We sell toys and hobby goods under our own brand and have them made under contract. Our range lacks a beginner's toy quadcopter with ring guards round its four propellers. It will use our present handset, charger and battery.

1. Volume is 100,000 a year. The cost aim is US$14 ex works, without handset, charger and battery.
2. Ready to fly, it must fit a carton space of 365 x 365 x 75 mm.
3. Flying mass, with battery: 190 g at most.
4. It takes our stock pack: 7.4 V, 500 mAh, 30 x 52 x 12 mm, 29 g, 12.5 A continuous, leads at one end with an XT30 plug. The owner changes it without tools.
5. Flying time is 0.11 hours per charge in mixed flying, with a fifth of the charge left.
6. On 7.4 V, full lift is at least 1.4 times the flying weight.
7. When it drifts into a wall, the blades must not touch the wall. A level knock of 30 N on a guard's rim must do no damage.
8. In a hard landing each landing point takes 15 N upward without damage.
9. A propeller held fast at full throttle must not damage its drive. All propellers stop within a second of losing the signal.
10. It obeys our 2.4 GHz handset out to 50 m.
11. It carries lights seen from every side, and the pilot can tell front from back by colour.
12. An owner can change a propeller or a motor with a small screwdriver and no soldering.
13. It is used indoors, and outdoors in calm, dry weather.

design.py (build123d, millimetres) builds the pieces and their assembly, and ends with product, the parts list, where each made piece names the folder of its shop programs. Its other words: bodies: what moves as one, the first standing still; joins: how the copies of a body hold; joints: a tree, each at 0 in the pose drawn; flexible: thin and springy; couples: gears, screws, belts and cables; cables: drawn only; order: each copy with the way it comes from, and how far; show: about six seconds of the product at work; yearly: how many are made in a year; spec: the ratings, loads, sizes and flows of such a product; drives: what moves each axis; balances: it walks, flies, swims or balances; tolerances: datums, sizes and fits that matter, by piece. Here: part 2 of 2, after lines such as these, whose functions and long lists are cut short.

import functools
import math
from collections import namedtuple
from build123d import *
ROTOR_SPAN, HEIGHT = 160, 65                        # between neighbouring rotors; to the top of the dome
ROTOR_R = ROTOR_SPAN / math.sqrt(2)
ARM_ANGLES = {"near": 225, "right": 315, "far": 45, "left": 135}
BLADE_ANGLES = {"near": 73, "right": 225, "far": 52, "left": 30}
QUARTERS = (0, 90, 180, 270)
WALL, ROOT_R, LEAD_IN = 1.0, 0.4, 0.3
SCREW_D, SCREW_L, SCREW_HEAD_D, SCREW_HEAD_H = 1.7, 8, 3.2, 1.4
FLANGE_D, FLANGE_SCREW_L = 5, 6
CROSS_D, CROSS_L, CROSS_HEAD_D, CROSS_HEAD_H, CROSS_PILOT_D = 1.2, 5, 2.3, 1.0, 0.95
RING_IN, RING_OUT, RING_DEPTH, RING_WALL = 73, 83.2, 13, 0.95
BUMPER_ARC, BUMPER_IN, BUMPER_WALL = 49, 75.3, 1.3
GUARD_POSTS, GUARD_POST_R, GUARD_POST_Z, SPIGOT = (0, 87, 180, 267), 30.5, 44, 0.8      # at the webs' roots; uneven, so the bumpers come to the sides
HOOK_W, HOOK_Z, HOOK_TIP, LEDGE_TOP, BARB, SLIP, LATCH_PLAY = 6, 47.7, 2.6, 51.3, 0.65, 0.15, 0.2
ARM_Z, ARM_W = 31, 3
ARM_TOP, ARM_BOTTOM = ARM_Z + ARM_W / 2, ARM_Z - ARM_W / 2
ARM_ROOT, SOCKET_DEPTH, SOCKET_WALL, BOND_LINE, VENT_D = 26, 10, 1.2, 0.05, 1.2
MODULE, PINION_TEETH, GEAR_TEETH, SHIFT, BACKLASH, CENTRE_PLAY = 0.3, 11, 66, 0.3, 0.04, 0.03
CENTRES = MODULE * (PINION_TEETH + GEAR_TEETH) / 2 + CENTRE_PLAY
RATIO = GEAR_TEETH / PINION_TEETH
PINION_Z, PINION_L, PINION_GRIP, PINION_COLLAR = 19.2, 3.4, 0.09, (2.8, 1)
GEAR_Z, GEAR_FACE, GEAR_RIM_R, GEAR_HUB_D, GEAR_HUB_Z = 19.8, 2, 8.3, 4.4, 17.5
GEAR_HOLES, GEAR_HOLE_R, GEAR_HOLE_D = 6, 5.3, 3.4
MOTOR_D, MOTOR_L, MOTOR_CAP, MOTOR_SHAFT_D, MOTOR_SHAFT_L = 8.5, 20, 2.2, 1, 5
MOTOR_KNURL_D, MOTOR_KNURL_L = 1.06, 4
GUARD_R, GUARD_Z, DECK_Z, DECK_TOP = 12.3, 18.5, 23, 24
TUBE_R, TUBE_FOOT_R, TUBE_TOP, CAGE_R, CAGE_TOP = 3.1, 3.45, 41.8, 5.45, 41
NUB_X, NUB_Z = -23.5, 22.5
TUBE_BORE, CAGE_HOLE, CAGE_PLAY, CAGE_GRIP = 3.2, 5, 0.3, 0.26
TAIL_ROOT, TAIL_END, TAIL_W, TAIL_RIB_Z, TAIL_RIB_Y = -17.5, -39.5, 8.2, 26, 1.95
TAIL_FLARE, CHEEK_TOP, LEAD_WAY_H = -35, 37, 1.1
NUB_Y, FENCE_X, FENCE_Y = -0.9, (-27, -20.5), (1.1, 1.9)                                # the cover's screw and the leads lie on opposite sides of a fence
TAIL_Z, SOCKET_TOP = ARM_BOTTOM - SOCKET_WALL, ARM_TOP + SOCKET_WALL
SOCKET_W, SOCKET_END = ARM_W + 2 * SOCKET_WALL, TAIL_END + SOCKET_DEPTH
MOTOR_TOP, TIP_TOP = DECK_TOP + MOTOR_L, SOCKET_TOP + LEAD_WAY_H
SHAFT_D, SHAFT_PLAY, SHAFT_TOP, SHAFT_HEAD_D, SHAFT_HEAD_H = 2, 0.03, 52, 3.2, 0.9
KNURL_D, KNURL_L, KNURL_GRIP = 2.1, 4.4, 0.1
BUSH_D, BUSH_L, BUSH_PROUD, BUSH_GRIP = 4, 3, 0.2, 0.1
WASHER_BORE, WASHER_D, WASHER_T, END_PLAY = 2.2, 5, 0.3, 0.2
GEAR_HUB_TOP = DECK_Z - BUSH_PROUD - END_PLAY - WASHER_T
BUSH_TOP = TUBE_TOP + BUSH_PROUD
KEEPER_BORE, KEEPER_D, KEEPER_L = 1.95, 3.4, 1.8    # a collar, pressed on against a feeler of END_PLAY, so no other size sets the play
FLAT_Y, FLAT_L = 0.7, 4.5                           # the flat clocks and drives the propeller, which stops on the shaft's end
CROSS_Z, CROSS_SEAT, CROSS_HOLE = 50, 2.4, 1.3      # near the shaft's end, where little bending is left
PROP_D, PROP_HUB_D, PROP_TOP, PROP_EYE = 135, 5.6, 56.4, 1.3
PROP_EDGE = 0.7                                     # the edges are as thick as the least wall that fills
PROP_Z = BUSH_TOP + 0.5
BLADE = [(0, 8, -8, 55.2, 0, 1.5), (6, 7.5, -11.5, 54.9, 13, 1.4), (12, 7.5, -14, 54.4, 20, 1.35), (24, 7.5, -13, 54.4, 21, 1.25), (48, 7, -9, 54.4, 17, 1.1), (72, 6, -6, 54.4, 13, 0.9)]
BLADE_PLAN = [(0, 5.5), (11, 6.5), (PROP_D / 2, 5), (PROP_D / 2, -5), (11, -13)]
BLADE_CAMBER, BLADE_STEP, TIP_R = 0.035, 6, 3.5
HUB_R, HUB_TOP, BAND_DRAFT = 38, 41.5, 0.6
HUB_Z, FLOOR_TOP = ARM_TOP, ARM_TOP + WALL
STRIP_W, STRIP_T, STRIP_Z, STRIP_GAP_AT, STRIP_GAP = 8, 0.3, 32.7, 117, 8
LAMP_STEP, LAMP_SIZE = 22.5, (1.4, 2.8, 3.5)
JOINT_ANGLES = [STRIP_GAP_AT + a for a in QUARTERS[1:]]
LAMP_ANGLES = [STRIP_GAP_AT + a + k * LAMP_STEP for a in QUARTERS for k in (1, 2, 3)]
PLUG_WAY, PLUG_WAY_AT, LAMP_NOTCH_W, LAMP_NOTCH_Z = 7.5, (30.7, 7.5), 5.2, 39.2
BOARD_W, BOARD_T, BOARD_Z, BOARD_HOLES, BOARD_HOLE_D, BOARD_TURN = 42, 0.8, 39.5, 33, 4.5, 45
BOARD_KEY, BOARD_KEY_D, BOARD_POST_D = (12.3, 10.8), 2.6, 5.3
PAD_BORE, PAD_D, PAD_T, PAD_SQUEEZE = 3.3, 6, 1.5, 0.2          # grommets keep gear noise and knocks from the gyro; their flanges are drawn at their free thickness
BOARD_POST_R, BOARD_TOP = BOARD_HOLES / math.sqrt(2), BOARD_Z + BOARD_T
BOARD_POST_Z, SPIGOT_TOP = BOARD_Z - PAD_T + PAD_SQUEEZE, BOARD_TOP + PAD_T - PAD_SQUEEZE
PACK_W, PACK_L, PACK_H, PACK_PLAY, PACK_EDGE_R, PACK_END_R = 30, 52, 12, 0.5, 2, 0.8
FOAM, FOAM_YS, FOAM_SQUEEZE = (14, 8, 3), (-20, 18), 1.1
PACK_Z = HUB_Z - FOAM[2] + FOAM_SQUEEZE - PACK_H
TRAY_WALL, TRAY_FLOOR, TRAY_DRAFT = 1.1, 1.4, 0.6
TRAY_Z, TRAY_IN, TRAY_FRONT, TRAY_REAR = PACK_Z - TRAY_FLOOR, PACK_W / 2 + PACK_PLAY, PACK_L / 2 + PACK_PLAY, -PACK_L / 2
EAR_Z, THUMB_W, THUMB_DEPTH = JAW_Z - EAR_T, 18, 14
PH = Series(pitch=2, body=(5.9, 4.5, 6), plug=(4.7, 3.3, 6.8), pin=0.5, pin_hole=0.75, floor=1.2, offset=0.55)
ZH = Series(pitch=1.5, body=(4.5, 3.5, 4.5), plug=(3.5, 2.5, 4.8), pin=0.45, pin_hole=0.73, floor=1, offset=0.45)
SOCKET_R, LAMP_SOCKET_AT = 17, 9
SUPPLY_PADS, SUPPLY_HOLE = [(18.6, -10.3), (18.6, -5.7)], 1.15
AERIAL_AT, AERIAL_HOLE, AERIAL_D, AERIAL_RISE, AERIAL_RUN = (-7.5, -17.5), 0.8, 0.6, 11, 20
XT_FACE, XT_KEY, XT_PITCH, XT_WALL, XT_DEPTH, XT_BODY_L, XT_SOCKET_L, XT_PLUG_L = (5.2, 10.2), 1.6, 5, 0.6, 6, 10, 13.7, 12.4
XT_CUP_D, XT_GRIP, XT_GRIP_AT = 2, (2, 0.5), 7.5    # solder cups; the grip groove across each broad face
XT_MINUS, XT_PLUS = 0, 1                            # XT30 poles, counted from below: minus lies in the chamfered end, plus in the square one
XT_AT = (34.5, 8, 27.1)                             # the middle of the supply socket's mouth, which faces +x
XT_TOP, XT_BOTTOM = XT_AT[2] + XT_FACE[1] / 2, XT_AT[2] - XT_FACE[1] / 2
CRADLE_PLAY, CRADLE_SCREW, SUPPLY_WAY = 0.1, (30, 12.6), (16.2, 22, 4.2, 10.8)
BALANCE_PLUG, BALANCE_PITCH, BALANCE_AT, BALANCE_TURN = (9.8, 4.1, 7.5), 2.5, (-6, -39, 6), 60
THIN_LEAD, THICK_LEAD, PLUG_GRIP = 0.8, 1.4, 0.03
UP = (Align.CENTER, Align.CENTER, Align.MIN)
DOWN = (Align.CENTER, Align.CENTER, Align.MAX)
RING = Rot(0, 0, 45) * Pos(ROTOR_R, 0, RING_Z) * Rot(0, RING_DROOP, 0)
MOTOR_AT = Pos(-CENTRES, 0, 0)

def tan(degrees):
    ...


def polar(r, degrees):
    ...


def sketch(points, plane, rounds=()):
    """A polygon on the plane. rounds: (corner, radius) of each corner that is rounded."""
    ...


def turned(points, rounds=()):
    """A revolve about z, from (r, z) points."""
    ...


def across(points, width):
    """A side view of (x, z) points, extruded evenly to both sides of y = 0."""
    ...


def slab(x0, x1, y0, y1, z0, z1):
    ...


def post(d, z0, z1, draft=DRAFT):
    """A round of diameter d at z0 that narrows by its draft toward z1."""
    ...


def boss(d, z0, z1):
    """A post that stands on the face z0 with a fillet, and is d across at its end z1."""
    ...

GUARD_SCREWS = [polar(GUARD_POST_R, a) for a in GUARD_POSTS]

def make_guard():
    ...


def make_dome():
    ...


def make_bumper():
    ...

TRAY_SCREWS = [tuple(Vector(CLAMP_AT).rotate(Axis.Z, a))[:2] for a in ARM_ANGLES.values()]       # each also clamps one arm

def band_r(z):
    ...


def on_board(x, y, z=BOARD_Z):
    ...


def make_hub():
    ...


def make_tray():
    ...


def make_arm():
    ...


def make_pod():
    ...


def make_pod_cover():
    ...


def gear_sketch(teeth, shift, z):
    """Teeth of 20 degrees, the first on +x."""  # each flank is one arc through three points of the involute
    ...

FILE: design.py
@functools.cache
def make_gear():
    top, web, bore = GEAR_Z + GEAR_FACE, GEAR_Z + GEAR_FACE - WALL, (KNURL_D - KNURL_GRIP) / 2
    with BuildPart() as gear:
        extrude(gear_sketch(GEAR_TEETH, -SHIFT, GEAR_Z), GEAR_FACE, dir=(0, 0, 1))
        add(turned([(0, GEAR_Z), (GEAR_RIM_R, GEAR_Z), (GEAR_RIM_R - 0.2, web), (0, web)], [(2, ROOT_R)]), mode=Mode.SUBTRACT)
        add([boss(GEAR_HUB_D - 0.1, web, GEAR_HUB_Z), post(GEAR_HUB_D, top, GEAR_HUB_TOP)])
        with PolarLocations(GEAR_HOLE_R, GEAR_HOLES):
            add(post(GEAR_HOLE_D, web, top), mode=Mode.SUBTRACT)
        add(turned([(0, GEAR_HUB_Z), (bore + LEAD_IN, GEAR_HUB_Z), (bore, GEAR_HUB_Z + LEAD_IN), (bore, GEAR_HUB_TOP), (0, GEAR_HUB_TOP)]), mode=Mode.SUBTRACT)
    return gear.part


@functools.cache
def make_pinion():
    bore, top = (MOTOR_KNURL_D - PINION_GRIP) / 2, PINION_L + PINION_COLLAR[1]
    with BuildPart() as pinion:
        extrude(gear_sketch(PINION_TEETH, SHIFT, 0), PINION_L, dir=(0, 0, 1))
        add(post(PINION_COLLAR[0], PINION_L, top))
        add(turned([(0, 0), (bore, 0), (bore, top - LEAD_IN), (bore + LEAD_IN / 2, top), (0, top)]), mode=Mode.SUBTRACT)
    return pinion.part


def make_shaft():
    r, seat, head, length = (SHAFT_D - SHAFT_PLAY) / 2, KNURL_D / 2, SHAFT_HEAD_D / 2, SHAFT_TOP - GEAR_HUB_Z
    with BuildPart() as shaft:
        with BuildSketch(Plane.XZ):                 # head, knurled seat of the gear, ground journal, point; the knurl is drawn plain at its crests
            Polygon((0, -SHAFT_HEAD_H), (head - LEAD_IN, -SHAFT_HEAD_H), (head, LEAD_IN - SHAFT_HEAD_H), (head, 0), (seat + 0.2, 0), (seat, 0.2), (seat, KNURL_L),
                    (r, KNURL_L + 0.2), (r, length - 0.4), (r - LEAD_IN, length), (0, length), align=None)
        revolve(axis=Axis.Z)
        add(slab(-head, head, FLAT_Y, head, length - FLAT_L, length), mode=Mode.SUBTRACT)
        with Locations(Plane.XZ * Pos(0, CROSS_Z - GEAR_HUB_Z)):
            Hole(CROSS_HOLE / 2)
    return shaft.part


BLADE_XS = range(-BLADE[-1][0], BLADE[-1][0] + 1, BLADE_STEP)


def blade_station(x):
    """The sizes at x along the propeller, between the listed stations."""
    a, b = next((a, b) for a, b in zip(BLADE, BLADE[1:]) if abs(x) <= b[0])
    return [p + (q - p) * (abs(x) - a[0]) / (b[0] - a[0]) for p, q in zip(a[1:], b[1:])]


def blade_mean(x):
    """Three points of the mean line at x, from +y to -y. The blade on +x leads with its +y edge, the other with its -y edge."""
    lead, trail, high, angle, _ = blade_station(x)
    side, arch = -1 if x < 0 else 1, BLADE_CAMBER * (lead - trail) / 2
    return [Vector(x, side * y, high + y * tan(angle) + h) for y, h in ((lead, -arch), ((lead + trail) / 2, arch), (trail, -arch))][::side]


def blade_section(x):
    halves = (PROP_EDGE / 2, blade_station(x)[4] / 2, PROP_EDGE / 2)
    upper, lower = ([(p.Y, p.Z + side * h) for p, h in zip(blade_mean(x), halves)] for side in (1, -1))
    with BuildSketch(Plane.YZ.offset(x)) as section:
        with BuildLine():
            ThreePointArc(*upper)
            Line(upper[2], lower[2])
            ThreePointArc(*lower[::-1])
            Line(lower[0], upper[0])
        make_face()
    return section.sketch


def prop_cross_hole(reach=PROP_HUB_D):
    """Pilot hole of the cross screw, and the spot face under its head on +y."""
    r, spot = CROSS_PILOT_D / 2, CROSS_HEAD_D / 2 + SLIP
    return Pos(0, 0, CROSS_Z) * Rot(-90, 0, 0) * turned([(0, -PROP_HUB_D / 2), (r, -PROP_HUB_D / 2), (r, CROSS_SEAT), (spot, CROSS_SEAT), (spot, reach), (0, reach)])


@functools.cache
def make_propeller_ccw():
    r, bore, eye, recess, roof = PROP_HUB_D / 2, SHAFT_D / 2, PROP_EYE / 2, KEEPER_D / 2 + SLIP, PROP_Z + KEEPER_L
    flat, ramp = FLAT_Y + SHAFT_PLAY, SHAFT_TOP - FLAT_L + LEAD_IN
    with BuildPart() as propeller:
        # both blades are one twisted loft, trimmed to their plan
        loft([blade_section(x) for x in BLADE_XS])
        with BuildSketch(Plane.XY.offset(PROP_Z)) as plan:
            Polygon(*[(-x, -y) for x, y in BLADE_PLAN[::-1]], *BLADE_PLAN[::-1], align=None)
            fillet(plan.vertices(), TIP_R)
        extrude(amount=HEIGHT - PROP_Z, dir=(0, 0, 1), mode=Mode.INTERSECT)
        # hub; its bore, with a recess over the shaft's collar and a flat that begins with a ramp
        add(turned([(0, PROP_Z), (r - 0.15, PROP_Z), (r, PROP_TOP - 2.4), (r - 0.05, PROP_TOP - 0.5), (r - 0.6, PROP_TOP), (0, PROP_TOP)]))
        add(turned([(0, PROP_Z), (recess, PROP_Z), (recess, roof), (bore + LEAD_IN, roof), (bore, roof + LEAD_IN), (bore, SHAFT_TOP), (eye, SHAFT_TOP), (eye - 0.05, PROP_TOP), (0, PROP_TOP)]),
            mode=Mode.SUBTRACT)
        add(across([(bore + 0.1, ramp), (bore + 0.1, SHAFT_TOP), (flat, SHAFT_TOP), (flat, ramp + 2 * LEAD_IN)], SHAFT_D), rotation=(0, 0, 90))
        add(prop_cross_hole(), mode=Mode.SUBTRACT)
    return propeller.part


def make_propeller_cw():
    with BuildPart() as propeller:
        add(mirror(make_propeller_ccw(), Plane.YZ, mode=Mode.PRIVATE))
    return propeller.part


# ================================================================ flight board
# Sockets of the far, left, near and right motors. All have one pin-out, with the supply on pin 1, so a swapped lead does no harm; the lamps' socket is of a smaller series.
SOCKET_PLACES = [Rot(0, 0, a) * Pos(SOCKET_R, 0) * Rot(0, 0, 90) for a in QUARTERS]
LAMP_SOCKET_PLACE = Pos(LAMP_SOCKET_AT, SOCKET_R) * Rot(0, 0, 180)


def make_board():
    with BuildPart() as board:
        with BuildSketch():
            RectangleRounded(BOARD_W, BOARD_W, (BOARD_W - BOARD_HOLES) / 2)
        extrude(amount=BOARD_T)
        with GridLocations(BOARD_HOLES, BOARD_HOLES, 2, 2):
            Hole(BOARD_HOLE_D / 2)
        with Locations(BOARD_KEY):
            Hole(BOARD_KEY_D / 2)
        for series, places in ((PH, SOCKET_PLACES), (ZH, [LAMP_SOCKET_PLACE])):
            with Locations(*places), GridLocations(series.pitch, 0, 2, 1):
                Hole(series.pin_hole / 2)
        with Locations(*SUPPLY_PADS):
            Hole(SUPPLY_HOLE / 2)
        with Locations(AERIAL_AT):
            Hole(AERIAL_HOLE / 2)
    return board.part


# ================================================================ bought parts
# Plugs and sockets are drawn as their housings, without contacts or detents, and the motor's knurl plain at its crests
def make_ring(bore, outside, length):
    with BuildPart() as ring:
        Cylinder(outside / 2, length, align=UP)
        Cylinder(bore / 2, length, align=UP, mode=Mode.SUBTRACT)
    return ring.part


def make_screw(d, length, head_d, head_h):
    with BuildPart() as screw:
        add(turned([(0, -length), (0.09 * d, -length), (d / 2, 0.8 * d - length), (d / 2, 0), (head_d / 2, 0), (head_d / 2, 0.58 * head_h), (0.34 * head_d, head_h), (0, head_h)]))
        with Locations((0, 0, head_h)), PolarLocations(0, 2, 0, 180):
            Box(0.55 * head_d, 0.13 * head_d, head_h, mode=Mode.SUBTRACT)
    return screw.part


def make_flange_screw():
    with BuildPart() as screw:
        add(make_screw(SCREW_D, FLANGE_SCREW_L, SCREW_HEAD_D, SCREW_HEAD_H))
        Cylinder(FLANGE_D / 2, 0.4, align=UP)
    return screw.part


def make_motor_can():
    with BuildPart() as can:
        Cylinder(MOTOR_D / 2, MOTOR_L - MOTOR_CAP, align=UP)
        chamfer(can.edges().sort_by(Axis.Z)[0], 0.3)
        Cylinder(MOTOR_SHAFT_D / 2 + 0.03, MOTOR_L, align=UP, mode=Mode.SUBTRACT)
        with Locations((0, 0, 1.5)):
            Cylinder(MOTOR_D / 2 - 0.5, MOTOR_L, align=UP, mode=Mode.SUBTRACT)
    return can.part


def make_motor_cap():
    with BuildPart() as cap:
        Cylinder(MOTOR_D / 2, MOTOR_CAP, align=UP)
        chamfer(cap.edges().sort_by(Axis.Z)[-1], 0.3)
        Cylinder(MOTOR_SHAFT_D / 2 + 0.03, 1.2, align=UP, mode=Mode.SUBTRACT)
    return cap.part


def make_motor_armature():
    with BuildPart() as armature:
        with Locations((0, 0, -MOTOR_SHAFT_L)):
            Cylinder(MOTOR_SHAFT_D / 2, MOTOR_SHAFT_L + MOTOR_L - MOTOR_CAP + 1.1, align=UP)
            Cylinder(MOTOR_KNURL_D / 2, MOTOR_KNURL_L, align=UP)
        with Locations((0, 0, 1.6)):
            Cylinder(MOTOR_D / 2 - 0.7, MOTOR_L - MOTOR_CAP - 1.7, align=UP)
    return armature.part


def make_battery():
    with BuildPart() as battery:
        Box(PACK_W, PACK_L, PACK_H, align=UP)
        fillet(battery.edges().filter_by(Axis.Y), PACK_EDGE_R)
        fillet(battery.faces().filter_by(Axis.Y).edges(), PACK_END_R)
    return battery.part


def make_foam():
    with BuildPart() as foam:
        with BuildSketch(Plane.YZ):                 # a D section, which the battery slides under
            with BuildLine():
                arch = ThreePointArc((-FOAM[1] / 2, 0), (0, -FOAM[2]), (FOAM[1] / 2, 0))
                Line(arch @ 1, arch @ 0)
            make_face()
        extrude(amount=FOAM[0] / 2, both=True)
    return foam.part


def make_grommet():
    with BuildPart() as grommet:
        with Locations((0, 0, -PAD_T), (0, 0, BOARD_T)):
            Cylinder(PAD_D / 2, PAD_T, align=UP)
        Cylinder(BOARD_HOLE_D / 2, BOARD_T, align=UP)
        Hole(PAD_BORE / 2)
    return grommet.part


STRIP_MID = STRIP_Z + STRIP_W / 2
STRIP_R = band_r(STRIP_MID) + STRIP_T


def make_lamp_strip():
    z0, z1 = STRIP_Z, STRIP_Z + STRIP_W
    section = sketch([(band_r(z0), z0), (band_r(z0) + STRIP_T, z0), (band_r(z1) + STRIP_T, z1), (band_r(z1), z1)], Plane.XZ)
    with BuildPart() as strip:
        revolve(section.rotate(Axis.Z, STRIP_GAP_AT + STRIP_GAP / 2), Axis.Z, 360 - STRIP_GAP)
        with Locations(*[Rot(0, 0, a + LAMP_STEP * 0.4) * Pos(STRIP_R + 0.2, 0, STRIP_MID) for a in LAMP_ANGLES[::3]]):
            Box(0.7, 1.6, 3.2)                      # series resistors
    return strip.part


def make_lamp():
    with BuildPart() as lamp:
        Box(*LAMP_SIZE, align=(Align.MIN, Align.CENTER, Align.CENTER))
        with Locations((LAMP_SIZE[0], 0, 0)):
            Cylinder(1.15, 0.4, rotation=(0, 90, 0), mode=Mode.SUBTRACT)
    return lamp.part


def make_strip_pads():
    with BuildPart() as pads:
        with BuildSketch(Plane.YZ):
            with GridLocations(4, 3.8, 2, 2):
                Circle(1.3)
            with PolarLocations(0, 2, 43.5, 186):
                Rectangle(5, 0.9)
        extrude(amount=0.25)
    return pads.part


def make_board_socket(series):
    with BuildPart() as socket:
        with Locations((0, -series.offset)):
            Box(*series.body, align=UP)
            with Locations((0, 0, series.floor)):
                Box(series.plug[0] - PLUG_GRIP, series.plug[1] - PLUG_GRIP, series.body[2], align=UP, mode=Mode.SUBTRACT)
            with Locations((0, series.body[1] / 2, series.floor + 1.3)):
                Box(1.2, 2, series.body[2], align=UP, mode=Mode.SUBTRACT)       # key slot
        with GridLocations(series.pitch, 0, 2, 1):
            Box(series.pin, series.pin, 3.4, align=DOWN)
    return socket.part


def make_lead_plug(series):
    with BuildPart() as plug:
        with Locations((0, -series.offset)):
            Box(*series.plug, align=UP)
            with Locations((0, series.plug[1] / 2, 1.6)):
                Box(1, 1.1, series.plug[2] - 1.6, align=UP)                     # key
            with Locations((0, 0, series.plug[2])):
                Box(series.body[0] - 0.1, series.plug[1], 1.2, align=DOWN)
    return plug.part


def xt30(inset, y0, y1):
    """The keyed section of an XT30, moved in by the inset, from y0 to y1."""
    with BuildPart() as body:
        with BuildSketch(Plane.XZ.offset(-y0)) as section:
            Rectangle(XT_FACE[0] - 2 * inset, XT_FACE[1] - 2 * inset)
            chamfer(section.vertices().group_by(Axis.Y)[0], XT_KEY - 0.6 * inset)
        extrude(amount=y1 - y0, dir=(0, 1, 0))
    return body.part


def make_supply_socket():
    with BuildPart() as socket:
        add(xt30(0, 0, XT_BODY_L))
        add(xt30(XT_WALL + PLUG_GRIP / 2, 0, XT_DEPTH), mode=Mode.SUBTRACT)
        with Locations((0, XT_GRIP_AT)), GridLocations(XT_FACE[0], 0, 2, 1):
            Box(2 * XT_GRIP[1], XT_GRIP[0], XT_FACE[1], mode=Mode.SUBTRACT)
        with BuildSketch(Plane.XZ.offset(-XT_BODY_L)):
            with GridLocations(0, XT_PITCH, 1, 2):
                Circle(XT_CUP_D / 2)
        extrude(amount=XT_BODY_L - XT_SOCKET_L)
    return socket.part


def make_battery_plug():
    with BuildPart() as plug:
        add([xt30(0, XT_DEPTH - XT_PLUG_L, 0), xt30(XT_WALL, 0, XT_DEPTH)])
    return plug.part


def make_balance_plug():
    with BuildPart() as plug:
        Box(*BALANCE_PLUG, align=UP)
        with GridLocations(BALANCE_PITCH, 0, 3, 1):
            Box(1, 1, 4, align=UP, mode=Mode.SUBTRACT)
    return plug.part


def make_aerial():
    with BuildPart() as aerial:
        with BuildLine(Plane.YZ):
            FilletPolyline((0, -BOARD_T - 0.8), (0, AERIAL_RISE), (AERIAL_RUN, AERIAL_RISE), radius=2)
        with BuildSketch(Plane.XY.offset(-BOARD_T - 0.8)):
            Circle(AERIAL_D / 2)
        sweep()
    return aerial.part


# ================================================================ places
ARMS = [Rot(0, 0, a) for a in ARM_ANGLES.values()]
PODS = [arm * Pos(ROTOR_R, 0, 0) for arm in ARMS]
ROTORS = [Pos(pod.position) * Rot(0, 0, a) for pod, a in zip(PODS, BLADE_ANGLES.values())]
MOTORS = [pod * MOTOR_AT for pod in PODS]
BUMPERS = [Rot(0, 0, turn) * RING * Rot(0, 0, side) for turn, side in ((180, -45), (270, 45), (0, -45), (90, 45))]
BOARD = Pos(0, 0, BOARD_Z) * Rot(0, 0, BOARD_TURN)
BOARD_POSTS = [Rot(0, 0, a) * Pos(BOARD_POST_R, 0, 0) for a in QUARTERS]
SOCKETS = [BOARD * SOCKET_PLACES[k] * Pos(0, 0, BOARD_T) for k in (2, 3, 0, 1)]
LAMP_SOCKET = BOARD * LAMP_SOCKET_PLACE * Pos(0, 0, BOARD_T)
SPIN = [1, -1, 1, -1]       # all four motors are alike: those of the clockwise rotors have their leads crossed in a red plug, for a red socket
ON_STRIP = Pos(STRIP_R, 0, STRIP_MID) * Rot(0, BAND_DRAFT, 0)
SUPPLY = Pos(XT_AT) * Rot(0, 0, 90)
FLIP = Rot(180, 0, 0)

if __name__ == "__main__":
    screw = make_screw(SCREW_D, SCREW_L, SCREW_HEAD_D, SCREW_HEAD_H)
    cross_screw = make_screw(CROSS_D, CROSS_L, CROSS_HEAD_D, CROSS_HEAD_H)
    bush, washer, keeper = make_ring(SHAFT_D, BUSH_D, BUSH_L), make_ring(WASHER_BORE, WASHER_D, WASHER_T), make_ring(KEEPER_BORE, KEEPER_D, KEEPER_L)
    arm, pinion, shaft, lamp, pads = make_arm(), make_pinion(), make_shaft(), make_lamp(), make_strip_pads()
    can, cap, armature, socket, plug = make_motor_can(), make_motor_cap(), make_motor_armature(), make_board_socket(PH), make_lead_plug(PH)
    ccw, cw, flange_screw, grommet, foam = make_propeller_ccw(), make_propeller_cw(), make_flange_screw(), make_grommet(), make_foam()
    assembly = Compound(children=[
        Location() * make_hub(),  # Hub frame-1
        Location() * make_tray(),  # Battery tray-1
        Location() * make_guard(),  # Guard-1
        Rot(0, 0, 45) * make_dome(),  # Dome-1
        *[place * make_bumper() for place in BUMPERS],  # Bumper
        *[place * Pos(ARM_ROOT, 0, ARM_Z) * arm for place in ARMS],  # Arm
        *[place * make_pod() for place in PODS],  # Pod
        *[place * make_pod_cover() for place in PODS],  # Pod cover
        *[place * Pos(0, 0, z) * bush for place in PODS for z in (DECK_Z - BUSH_PROUD, BUSH_TOP - BUSH_L)],  # Bush
        *[place * Pos(0, 0, DECK_TOP) * can for place in MOTORS],  # Motor can
        *[place * Pos(0, 0, MOTOR_TOP - MOTOR_CAP) * cap for place in MOTORS],  # Motor end cap
        *[place * Pos(0, 0, DECK_TOP) * armature for place in MOTORS],  # Motor armature
        *[place * Pos(0, 0, PINION_Z) * Rot(0, 0, 180) * pinion for place in MOTORS],  # Pinion
        *[place * make_gear() for place in PODS],  # Main gear
        *[place * Pos(0, 0, GEAR_HUB_Z) * shaft for place in ROTORS],  # Rotor shaft
        *[place * Pos(0, 0, GEAR_HUB_TOP) * washer for place in PODS],  # Thrust washer
        *[place * Pos(0, 0, BUSH_TOP) * keeper for place in PODS],  # Shaft collar
        ROTORS[0] * ccw,  # Black propeller CCW-1
        ROTORS[1] * cw,  # Black propeller CW-1
        ROTORS[2] * ccw,  # Red propeller CCW-1
        ROTORS[3] * cw,  # Red propeller CW-1
        *[place * Pos(0, CROSS_SEAT, CROSS_Z) * Rot(-90, 0, 0) * cross_screw for place in ROTORS],  # Propeller screw
        *[place * Pos(NUB_X, NUB_Y, TAIL_Z) * FLIP * screw for place in PODS],  # Cover screw
        *[Pos(x, y, EAR_Z) * FLIP * screw for x, y in TRAY_SCREWS],  # Tray screw
        *[place * Pos(0, 0, BOARD_Z) * grommet for place in BOARD_POSTS],  # Board grommet
        BOARD * make_board(),  # Flight board-1
        *[place * Pos(0, 0, SPIGOT_TOP) * flange_screw for place in BOARD_POSTS],  # Board screw
        *[place * socket for place in SOCKETS[::2]],  # Board socket
        *[place * socket for place in SOCKETS[1::2]],  # Red board socket
        *[place * Pos(0, 0, PH.floor) * plug for place in SOCKETS[::2]],  # Lead plug
        *[place * Pos(0, 0, PH.floor) * plug for place in SOCKETS[1::2]],  # Crossed lead plug
        LAMP_SOCKET * make_board_socket(ZH),  # Lamp socket-1
        LAMP_SOCKET * Pos(0, 0, ZH.floor) * make_lead_plug(ZH),  # Lamp plug-1
        BOARD * Pos(*AERIAL_AT, BOARD_T) * make_aerial(),  # Aerial-1
        *[Pos(x, y, GUARD_POST_Z + WALL) * screw for x, y in GUARD_SCREWS],  # Guard screw
        Location() * make_lamp_strip(),  # Lamp strip-1
        *[Rot(0, 0, a) * ON_STRIP * lamp for a in LAMP_ANGLES],  # Strip LED
        *[Rot(0, 0, a) * ON_STRIP * Pos(-0.04, 0, 0) * pads for a in JOINT_ANGLES],  # Strip solder pads
        Pos(0, 0, PACK_Z) * make_battery(),  # Battery-1
        *[Pos(0, y, HUB_Z) * foam for y in FOAM_YS],  # Battery pad
        SUPPLY * make_supply_socket(),  # Supply socket-1
        Pos(*CRADLE_SCREW, XT_TOP) * flange_screw,  # Socket screw-1
        SUPPLY * make_battery_plug(),  # Battery plug-1
        Pos(BALANCE_AT) * Rot(0, 0, BALANCE_TURN) * make_balance_plug(),  # Balance plug-1
    ])


# ================================================================ leads
def lead(d, colour, corners, place=Location()):
    """A wire through the corners, each bent to a little over three diameters."""
    points, through = [(place * Pos(p)).position for p in corners], []
    ways = [(b - a).normalized() for a, b in zip(points, points[1:])]
    for point, before, after in zip(points[1:], ways, ways[1:]):
        back = 3.2 * d * tan(before.get_angle(after) / 2)
        through += [(point - before * back, before), (point + after * back, after)]
    through = [(points[0], ways[0]), *through, (points[-1], ways[-1])]
    return {"d": d, "finish": f"{colour} plastic", "through": [["frame", [round(v, 2) for v in p], [round(v, 3) for v in w]] for p, w in through]}


LOOP_Z = 51.6


def plug_entry(socket, series, side):
    """Where a lead enters its plug: side -1 is pin 1."""
    return (socket * Pos(side * series.pitch / 2, -series.offset, series.floor + series.plug[2])).position


def motor_lead(k, side, colour):
    """From the motor's cap, behind the pod's fence, out under the cover's tip, along the side of the arm, and up through the hub's window to its plug."""
    pair, cap, high, slot = side * (THIN_LEAD + 0.1) / 2, -CENTRES - 0.6, MOTOR_TOP + 1.6, FENCE_Y[1] + 0.55
    drop, low, flank, wall, riser = FENCE_X[1] + 1.7 - pair, SOCKET_TOP + 0.5, (ARM_W + THIN_LEAD) / 2, SOCKET_W / 2 + THIN_LEAD, PLUG_WAY_AT[0] + pair
    in_pod = [(cap, 1.6 * side, MOTOR_TOP), (cap - 2, 1.5 * side, high), (drop, slot - 0.5 + pair, high), (drop, slot, low + 0.45 - pair), (SOCKET_END + 0.5, slot, low + 0.45 - pair),
              (TAIL_FLARE, pair, low), (TAIL_END - 2, pair, low), (TAIL_END - 7, flank + 0.5 + pair, ARM_TOP + 0.5), (TAIL_END - 12, flank, ARM_Z - pair)]
    in_hub = [(HUB_R + 8, flank, ARM_Z - pair), (HUB_R + 1, wall, ARM_Z - pair), (riser, wall + 1, ARM_Z - pair), (riser, wall + 1, LOOP_Z - pair)]
    plug = plug_entry(SOCKETS[k], PH, side * SPIN[k])
    return lead(THIN_LEAD, colour, [*((PODS[k] * Pos(p)).position for p in in_pod), *((ARMS[k] * Pos(p)).position for p in in_hub), (plug.X, plug.Y, LOOP_Z - pair), plug])


def lamp_lead(side, colour):
    gap, z, way = Rot(0, 0, STRIP_GAP_AT), LAMP_NOTCH_Z + 0.8, side * 0.6
    pad, turn = (STRIP_R + 0.4, -3.6, z - 0.3 + side / 2), (STRIP_R + 0.4, way, z)
    start = [(gap * Pos(p)).position for p in (pad, turn, (27 + side, way, z), (27 + side, way, LOOP_Z))]
    plug = plug_entry(LAMP_SOCKET, ZH, -side)
    return lead(THIN_LEAD, colour, [*start, (plug.X, plug.Y, LOOP_Z), plug])


def supply_lead(k, colour):
    """From a cup of the supply socket, up through the window in the hub's floor, to its pad."""
    cup, pad = Vector(XT_AT) + Vector(-XT_SOCKET_L, 0, (k - 0.5) * XT_PITCH), on_board(*SUPPLY_PADS[0 if k == XT_PLUS else 1])
    x, y = TRAY_IN + TRAY_WALL + 0.9, SUPPLY_WAY[2] + 0.8
    return lead(THICK_LEAD, colour, [cup, (pad.X, pad.Y, HUB_Z), pad] if k else [cup, (x, y, cup.Z), (x, y, FLOOR_TOP), pad])


def battery_lead(k, colour):
    """From the pack's rear, in a loop under the right arm, to its plug."""
    z, inside, (x, y, _) = XT_AT[2] + (k - 0.5) * XT_PITCH, 1.8 * k, XT_AT
    plug = x + XT_PLUG_L - XT_DEPTH
    return lead(THICK_LEAD, colour, [(7 + inside, TRAY_REAR, 26), (7 + inside, -39, 26), (13 + inside, -52 + inside, 26), (28 - inside, -51 + inside, 26), (plug + 8 - inside, -22, 26),
                                     (plug + 8 - inside, y, z), (plug, y, z)])


def balance_lead(k, colour):
    plug = Vector(BALANCE_AT) + Vector(*polar(BALANCE_PITCH * k, BALANCE_TURN), BALANCE_PLUG[2])
    return lead(THIN_LEAD, colour, [(BALANCE_AT[0] + 1.25 * k, TRAY_REAR, 27), (plug.X, plug.Y, 27), plug])


# ================================================================ product
NAMES = list(ARM_ANGLES)
PROPELLERS = ["Black propeller CCW-1", "Black propeller CW-1", "Red propeller CCW-1", "Red propeller CW-1"]
MOTOR_SOCKETS = ["Board socket-1", "Red board socket-1", "Board socket-2", "Red board socket-2"]
MOTOR_PLUGS = ["Lead plug-1", "Crossed lead plug-1", "Lead plug-2", "Crossed lead plug-2"]
ABOVE, BELOW = [0, 0, 1], [0, 0, -1]
MOTOR_NAME = "coreless brushed DC motor 8520, 7.4 V 10 W, 50000 rpm unloaded, 1.3 ohm, runs either way, knurled shaft end, 120 mm leads"
STRIP_NAME = "flexible LED strip 8 mm, 12 x 3528, 7.4 V 1 W, adhesive back"
SCREW = {"bought": f"TAPPING {SCREW_D}x{SCREW_L}"}
FLANGE_SCREW = {"bought": f"washer-head tapping screw {SCREW_D} x {FLANGE_SCREW_L}, head {FLANGE_D}", "material": "steel", "finish": "zinc steel", "grams": 0.2,
                "threads": [{"male": True, "d": SCREW_D, "pitch": -0.6, "from": [0, 0, 0], "to": [0, 0, -FLANGE_SCREW_L]}]}


def copies(name, count):
    return [f"{name}-{k + 1}" for k in range(count)]


def way(place, direction):
    return [round(v, 4) for v in (place * Pos(direction)).position - place.position]


def put(names, come_from=None, travel=None):
    return {"put": names if isinstance(names, list) else [names], **({"from": come_from, "travel": travel} if come_from else {})}


def drive_steps(k):
    """One drive, built aside: bushes, spindle with its collar, motor, arm and cover. The motor's leads are laid in behind the fence before the cover goes on."""
    n, name = k + 1, NAMES[k]
    return [
        {"group": f"{name} spindle", "steps": [put(f"Rotor shaft-{n}"), put(f"Main gear-{n}", ABOVE, 36), put(f"Thrust washer-{n}", ABOVE, 32)]},
        {"group": f"{name} motor", "steps": [put([f"Motor can-{n}", f"Motor end cap-{n}", f"Motor armature-{n}"]), put(f"Pinion-{n}", BELOW, 8)]},
        {"group": f"{name} drive", "steps": [
            put(f"Pod-{n}"), put(f"Bush-{2 * n - 1}", BELOW, 30), put(f"Bush-{2 * n}", ABOVE, 8), put(f"@{name} spindle", BELOW, 55), put(f"Shaft collar-{n}", ABOVE, 12),
            put(f"@{name} motor", ABOVE, 35), put(f"Arm-{n}", way(PODS[k], (-1, 0, 0)), 15), put(f"Pod cover-{n}", ABOVE, 28), put(f"Cover screw-{n}", BELOW, 15)]}]


def plug_step(k):
    """A motor's plug comes up through the hub's window, and goes down into its socket."""
    over = (ARMS[k] * Pos(PLUG_WAY_AT)).position - (ARMS[k] * Pos(SOCKET_R + PH.offset, 0)).position
    return {"put": [MOTOR_PLUGS[k]], "path": [[0, 0, 7], [round(over.X, 2), round(over.Y, 2), 0], [0, 0, -35]]}


ON_THE_STRIP = copies("Strip LED", len(LAMP_ANGLES)) + copies("Strip solder pads", len(JOINT_ANGLES))

product = {
    "name": "Toy quadcopter with ring guards",
    "yearly": 100000,
    "balances": True,
    "pieces": {
        "Hub frame": {"folder": "hub_frame", "material": "PA6-GF30", "finish": "black plastic"},
        "Battery tray": {"folder": "battery_tray", "material": "ABS", "finish": "black plastic"},
        "Guard": {"folder": "guard", "material": "PP", "finish": "black plastic"},
        "Dome": {"folder": "dome", "material": "ABS", "finish": "black plastic"},
        "Bumper": {"folder": "bumper", "material": "PP", "finish": "black plastic"},
        "Pod": {"folder": "pod", "material": "PA6", "finish": "black plastic"},
        "Pod cover": {"folder": "pod_cover", "material": "PA6", "finish": "black plastic"},
        "Pinion": {"folder": "pinion", "material": "PA6", "finish": "white plastic"},
        "Main gear": {"folder": "main_gear", "material": "acetal (POM)", "finish": "white plastic"},
        "Rotor shaft": {"folder": "rotor_shaft", "material": "stainless steel 304", "finish": "stainless steel"},
        "Black propeller CCW": {"folder": "propeller_ccw", "material": "PP", "finish": "#2e3032 plastic"},

        "Red propeller CCW": {"folder": "propeller_ccw", "material": "PP", "finish": "#f0414f plastic"},
        "Black propeller CW": {"folder": "propeller_cw", "material": "PP", "finish": "#2e3032 plastic"},
        "Red propeller CW": {"folder": "propeller_cw", "material": "PP", "finish": "#f0414f plastic"},
        "Flight board": {"folder": "flight_board", "material": "FR4", "finish": "green"},
        "Arm": {"bought": "pultruded carbon fibre rod 3 x 3, cut to length", "material": "carbon fibre", "finish": "black plastic", "grams": 0.8},
        "Bush": {"bought": "sintered bronze bush 2 x 4 x 3, oil filled", "material": "sintered bronze", "finish": "bronze", "grams": 0.2},
        "Thrust washer": {"bought": "NYLON M2"},
        "Shaft collar": {"bought": f"press-on steel shaft collar {KEEPER_BORE} x {KEEPER_D} x {KEEPER_L}", "material": "steel", "finish": "zinc steel", "grams": 0.09},
        "Motor can": {"bought": MOTOR_NAME, "material": "steel", "finish": "chrome", "grams": 2.3},
        "Motor end cap": {"bought": MOTOR_NAME, "material": "PA6", "finish": "#e8e0d0 plastic", "grams": 0.3},
        "Motor armature": {"bought": MOTOR_NAME, "material": "steel", "finish": "steel", "grams": 2.5},
        "Propeller screw": {"bought": f"TAPPING {CROSS_D}x{CROSS_L}"},
        "Cover screw": SCREW, "Tray screw": SCREW, "Guard screw": SCREW,
        "Board screw": FLANGE_SCREW, "Socket screw": FLANGE_SCREW,
        "Board grommet": {"bought": f"silicone damping grommet, 30 Shore A, bore {PAD_BORE}, for a {BOARD_HOLE_D} hole in {BOARD_T} sheet", "material": "silicone", "finish": "grey rubber", "grams": 0.07},
        "Board socket": {"bought": "JST PH header B2B-PH-K, 2 A", "material": "PA6", "finish": "white plastic", "grams": 0.12},
        "Red board socket": {"bought": "JST PH header B2B-PH-K-R, red, 2 A", "material": "PA6", "finish": "red plastic", "grams": 0.12},
        "Lead plug": {"bought": "JST PH plug PHR-2, 2 A, red lead on pin 1", "material": "PA6", "finish": "white plastic", "grams": 0.1},
        "Crossed lead plug": {"bought": "JST PH plug PHR-2-R, red, 2 A, black lead on pin 1", "material": "PA6", "finish": "red plastic", "grams": 0.1},
        "Lamp socket": {"bought": "JST ZH header B2B-ZR, 1 A", "material": "PA6", "finish": "white plastic", "grams": 0.08},
        "Lamp plug": {"bought": "JST ZH plug ZHR-2, 1 A", "material": "PA6", "finish": "white plastic", "grams": 0.06},
        "Aerial": {"bought": "2.4 GHz wire antenna, 31 mm", "material": "copper", "finish": "white plastic", "grams": 0.05},
        "Lamp strip": {"bought": STRIP_NAME, "material": "polyimide", "finish": "black plastic", "grams": 0.9, "flexible": True},
        "Strip LED": {"bought": STRIP_NAME, "material": "PC", "finish": "white plastic", "grams": 0.03},
        "Strip solder pads": {"bought": STRIP_NAME, "material": "copper", "finish": "copper", "grams": 0.03},
        "Battery": {"bought": "LiPo battery pack 2S 7.4 V 0.5 Ah 25C, with protection board and thermistor", "finish": "#3a3d45 plastic", "grams": 29},
        "Battery pad": {"bought": "self-adhesive foam strip, D section 8 x 3, cut to 14", "material": "foam", "finish": "black rubber", "grams": 0.05},
        "Supply socket": {"bought": "connector XT30U-M, 15 A", "material": "PA6", "finish": "black plastic", "grams": 0.8},
        "Battery plug": {"bought": "connector XT30U-F, 15 A", "material": "PA6", "finish": "black plastic", "grams": 0.9},
        "Balance plug": {"bought": "JST XH plug XHP-3", "material": "PA6", "finish": "white plastic", "grams": 0.25},
    },
    # A thrust washer lies loose on its shaft, and is counted with the rotor
    "bodies": {"frame": ["Hub frame-1"],
               **{f"{name} rotor": [f"Rotor shaft-{k + 1}", f"Main gear-{k + 1}", f"Thrust washer-{k + 1}", f"Shaft collar-{k + 1}", PROPELLERS[k], f"Propeller screw-{k + 1}"] for k, name in enumerate(NAMES)},
               **{f"{name} armature": [f"Motor armature-{k + 1}", f"Pinion-{k + 1}"] for k, name in enumerate(NAMES)}},
    # Each plug is held in its socket by its contacts and detents, and pulls out by hand
    # The balance plug is fast to its leads only.
    "joins": [
        *[join for n in (1, 2, 3, 4) for join in (
            [f"Bush-{2 * n - 1}", f"Pod-{n}", "press"], [f"Bush-{2 * n}", f"Pod-{n}", "press"], [f"Motor can-{n}", f"Pod-{n}", "press"], [f"Arm-{n}", f"Pod-{n}", "glue"],
            [f"Pinion-{n}", f"Motor armature-{n}", "press"], [f"Main gear-{n}", f"Rotor shaft-{n}", "press"], [f"Bumper-{n}", "Guard-1", "snap"],
            [f"Arm-{n}", "Hub frame-1", "clamp"], [f"Shaft collar-{n}", f"Rotor shaft-{n}", "press"])],
        *[join for socket, plug in zip([*MOTOR_SOCKETS, "Lamp socket-1"], [*MOTOR_PLUGS, "Lamp plug-1"]) for join in ([socket, "Flight board-1", "solder"], [plug, socket, "press"])],
        *[[part, "Lamp strip-1", "solder"] for part in ON_THE_STRIP],
        ["Aerial-1", "Flight board-1", "solder"], ["Dome-1", "Guard-1", "snap"], ["Lamp strip-1", "Hub frame-1", "glue"], ["Battery-1", "Battery tray-1", "snap"],
        *[[pad, "Hub frame-1", "glue"] for pad in copies("Battery pad", len(FOAM_YS))], ["Battery plug-1", "Supply socket-1", "press"]],
    "joints": [joint for name, pod, motor in zip(NAMES, PODS, MOTORS) for joint in (
        {"name": f"{name} rotor", "type": "hinge", "on": "frame", "moves": f"{name} rotor", "at": list(pod.position + Vector(0, 0, ARM_Z)), "axis": ABOVE},
        {"name": f"{name} motor", "type": "hinge", "on": "frame", "moves": f"{name} armature", "at": list(motor.position + Vector(0, 0, ARM_Z)), "axis": ABOVE})],
    "couples": [{"follows": f"{name} motor", "drive": f"{name} rotor", "ratio": -RATIO, "between": [f"Pinion-{k + 1}", f"Main gear-{k + 1}"]} for k, name in enumerate(NAMES)],
    # At the propeller: 1 and 1.6 mN m of the motor through 6 : 1, less the mesh's loss. It hovers at 5,300 rpm, and lifts 0.65 N a rotor at 6,700.
    # The motor falls from 50,000 rpm unloaded to 8.1 mN m at rest: at 7.4 V it gives 1.6 mN m at 40,100 rpm on 1.3 A; at 6.6 V the rotor still reaches 6,100 rpm and 0.53 N.
    "drives": [{"joint": f"{name} rotor", "by": [f"Motor can-{k + 1}", f"Motor armature-{k + 1}"], "rated": 0.0055, "peak": 0.0085, "speed": 6700 * 6} for k, name in enumerate(NAMES)],
    # Rails
    #   VBAT  7.4 V (8.4 V full), 2.6 A in hover, 7 A peak: battery, its plug, the supply socket, two 0.5 mm2 leads to J1, the 10 A fuse F1, then the shunt R18
    #   +3V3  35 mA: D5 and the regulator U1; feeds the controller U2, the gyro and accelerometer U3, the receiver U4 with its aerial, and the shunt's amplifier U5
    # Loads
    #   far, left, near and right motor, 1.3 A each at full throttle and 1.7 A at most: Q1 to Q4 with flyback diodes D1 to D4, sockets J2 to J5 (VBAT on pin 1 of each), the motor's own leads, crossed in the plugs for J3 and J5
    #   lamp strip, 0.13 A: Q5, socket J6 (JST ZH, which takes no motor plug), two leads through the notch in the hub's band
    # A blocked rotor would draw 5.7 A at full throttle. The controller reads the shunt every millisecond: it ramps the motors up within 7 A, and when the current
    # stands 0.5 A over what the four throttles call for during 0.1 s, it stops all motors until the stick has been closed.
    # There is no switch, brake or encoder: pull-downs stop the motors when the controller lets go, and the battery's plug isolates the craft.
    "cables": [
        *[motor_lead(k, side, colour) for k in range(4) for side, colour in ((-1, "red"), (1, "black"))],
        lamp_lead(1, "red"), lamp_lead(-1, "black"), supply_lead(XT_PLUS, "red"), supply_lead(XT_MINUS, "black"), battery_lead(XT_PLUS, "red"), battery_lead(XT_MINUS, "black"),
        balance_lead(-1, "red"), balance_lead(0, "red"), balance_lead(1, "black")],
    "order": [
        *[step for k in range(4) for step in drive_steps(k)],
        {"group": "board", "steps": [put("Flight board-1"), put([*MOTOR_SOCKETS, "Lamp socket-1"], ABOVE, 10), put("Aerial-1", ABOVE, 15), put(copies("Board grommet", 4), ABOVE, 10)]},
        {"group": "guard", "steps": [put("Guard-1"), *[put(f"Bumper-{k + 1}", way(place, (0, 0, 1)), 25) for k, place in enumerate(BUMPERS)]]},
        put("Hub frame-1"), put(copies("Battery pad", len(FOAM_YS)), BELOW, 10),
        # The strip is wrapped round the band and stuck down, with its lamps on it
        put(["Lamp strip-1", *ON_THE_STRIP], BELOW, 20),
        *[put(f"@{name} drive", way(arm, (1, 0, 0)), 20) for name, arm in zip(NAMES, ARMS)],
        # The supply socket hangs under the board's corner on its two leads, and comes straight down with it
        put("Supply socket-1", ABOVE, 25), put("@board", ABOVE, 25), put([*copies("Board screw", 4), "Socket screw-1"], ABOVE, 20),
        *[plug_step(k) for k in range(4)], put("Lamp plug-1", ABOVE, 15),
        put("Battery tray-1", BELOW, 30), put(copies("Tray screw", len(TRAY_SCREWS)), BELOW, 20),
        put("@guard", ABOVE, 40), put(copies("Guard screw", 4), ABOVE, 20), put("Dome-1", ABOVE, 15),
        *[step for k in range(4) for step in (put(PROPELLERS[k], ABOVE, 15), put(f"Propeller screw-{k + 1}", way(ROTORS[k], (0, 1, 0)), 8))],
        # The battery's two plugs come with it, on its leads
        put("Battery-1", [0, -1, 0], 70), put("Battery plug-1", [1, 0, 0], 20), put("Balance plug-1", BELOW, 5)],
    "show": [{"light": True, "seconds": 0.5},
             {"move": {f"{name} rotor": 540 * spin for name, spin in zip(NAMES, SPIN)}, "seconds": 1.5},
             {"move": {f"{name} rotor": 2340 * spin for name, spin in zip(NAMES, SPIN)}, "seconds": 2, "steady": True},
             {"move": {f"{name} rotor": 3960 * spin + 360 for name, spin in zip(NAMES, SPIN)}, "seconds": 2, "steady": True}],
    # The lower bush's seat and the motor's pocket set the gear centres, so they are held closer than moulding usually is. Sizes hold for the nylon as conditioned.
    "tolerances": {"Pod": {"datums": [[0, TUBE_FOOT_R - 0.5, DECK_Z], [0, (BUSH_D - BUSH_GRIP) / 2, DECK_Z + 1.5]],
                           "features": [{"at": [-CENTRES, (MOTOR_D + CAGE_PLAY) / 2, DECK_TOP + 0.5], "position": 0.13}]}},
    "spec": {"size": [325, 325, HEIGHT], "grams": 145, "volts": 7.4, "watts": 27, "run_hours": 0.11, "use": "toy", "rpm": 6700,
             # one leg's share of a landing at 36 times the weight, a knock on a ring, and a stalled motor's torque at its rotor
             "loads": [{"on": "Pod-1", "newtons": 15, "way": ABOVE, "at": list((PODS[0] * Pos(GUARD_R, 0, 0)).position)},
                       {"on": "Bumper-3", "newtons": 30, "way": [-1, 0, 0], "at": list((BUMPERS[2] * Pos(RING_OUT + BUMPER_WALL, 0, -RING_DEPTH / 2)).position)},
                       {"joint": "near rotor", "newton_metres": 0.045}]},
}
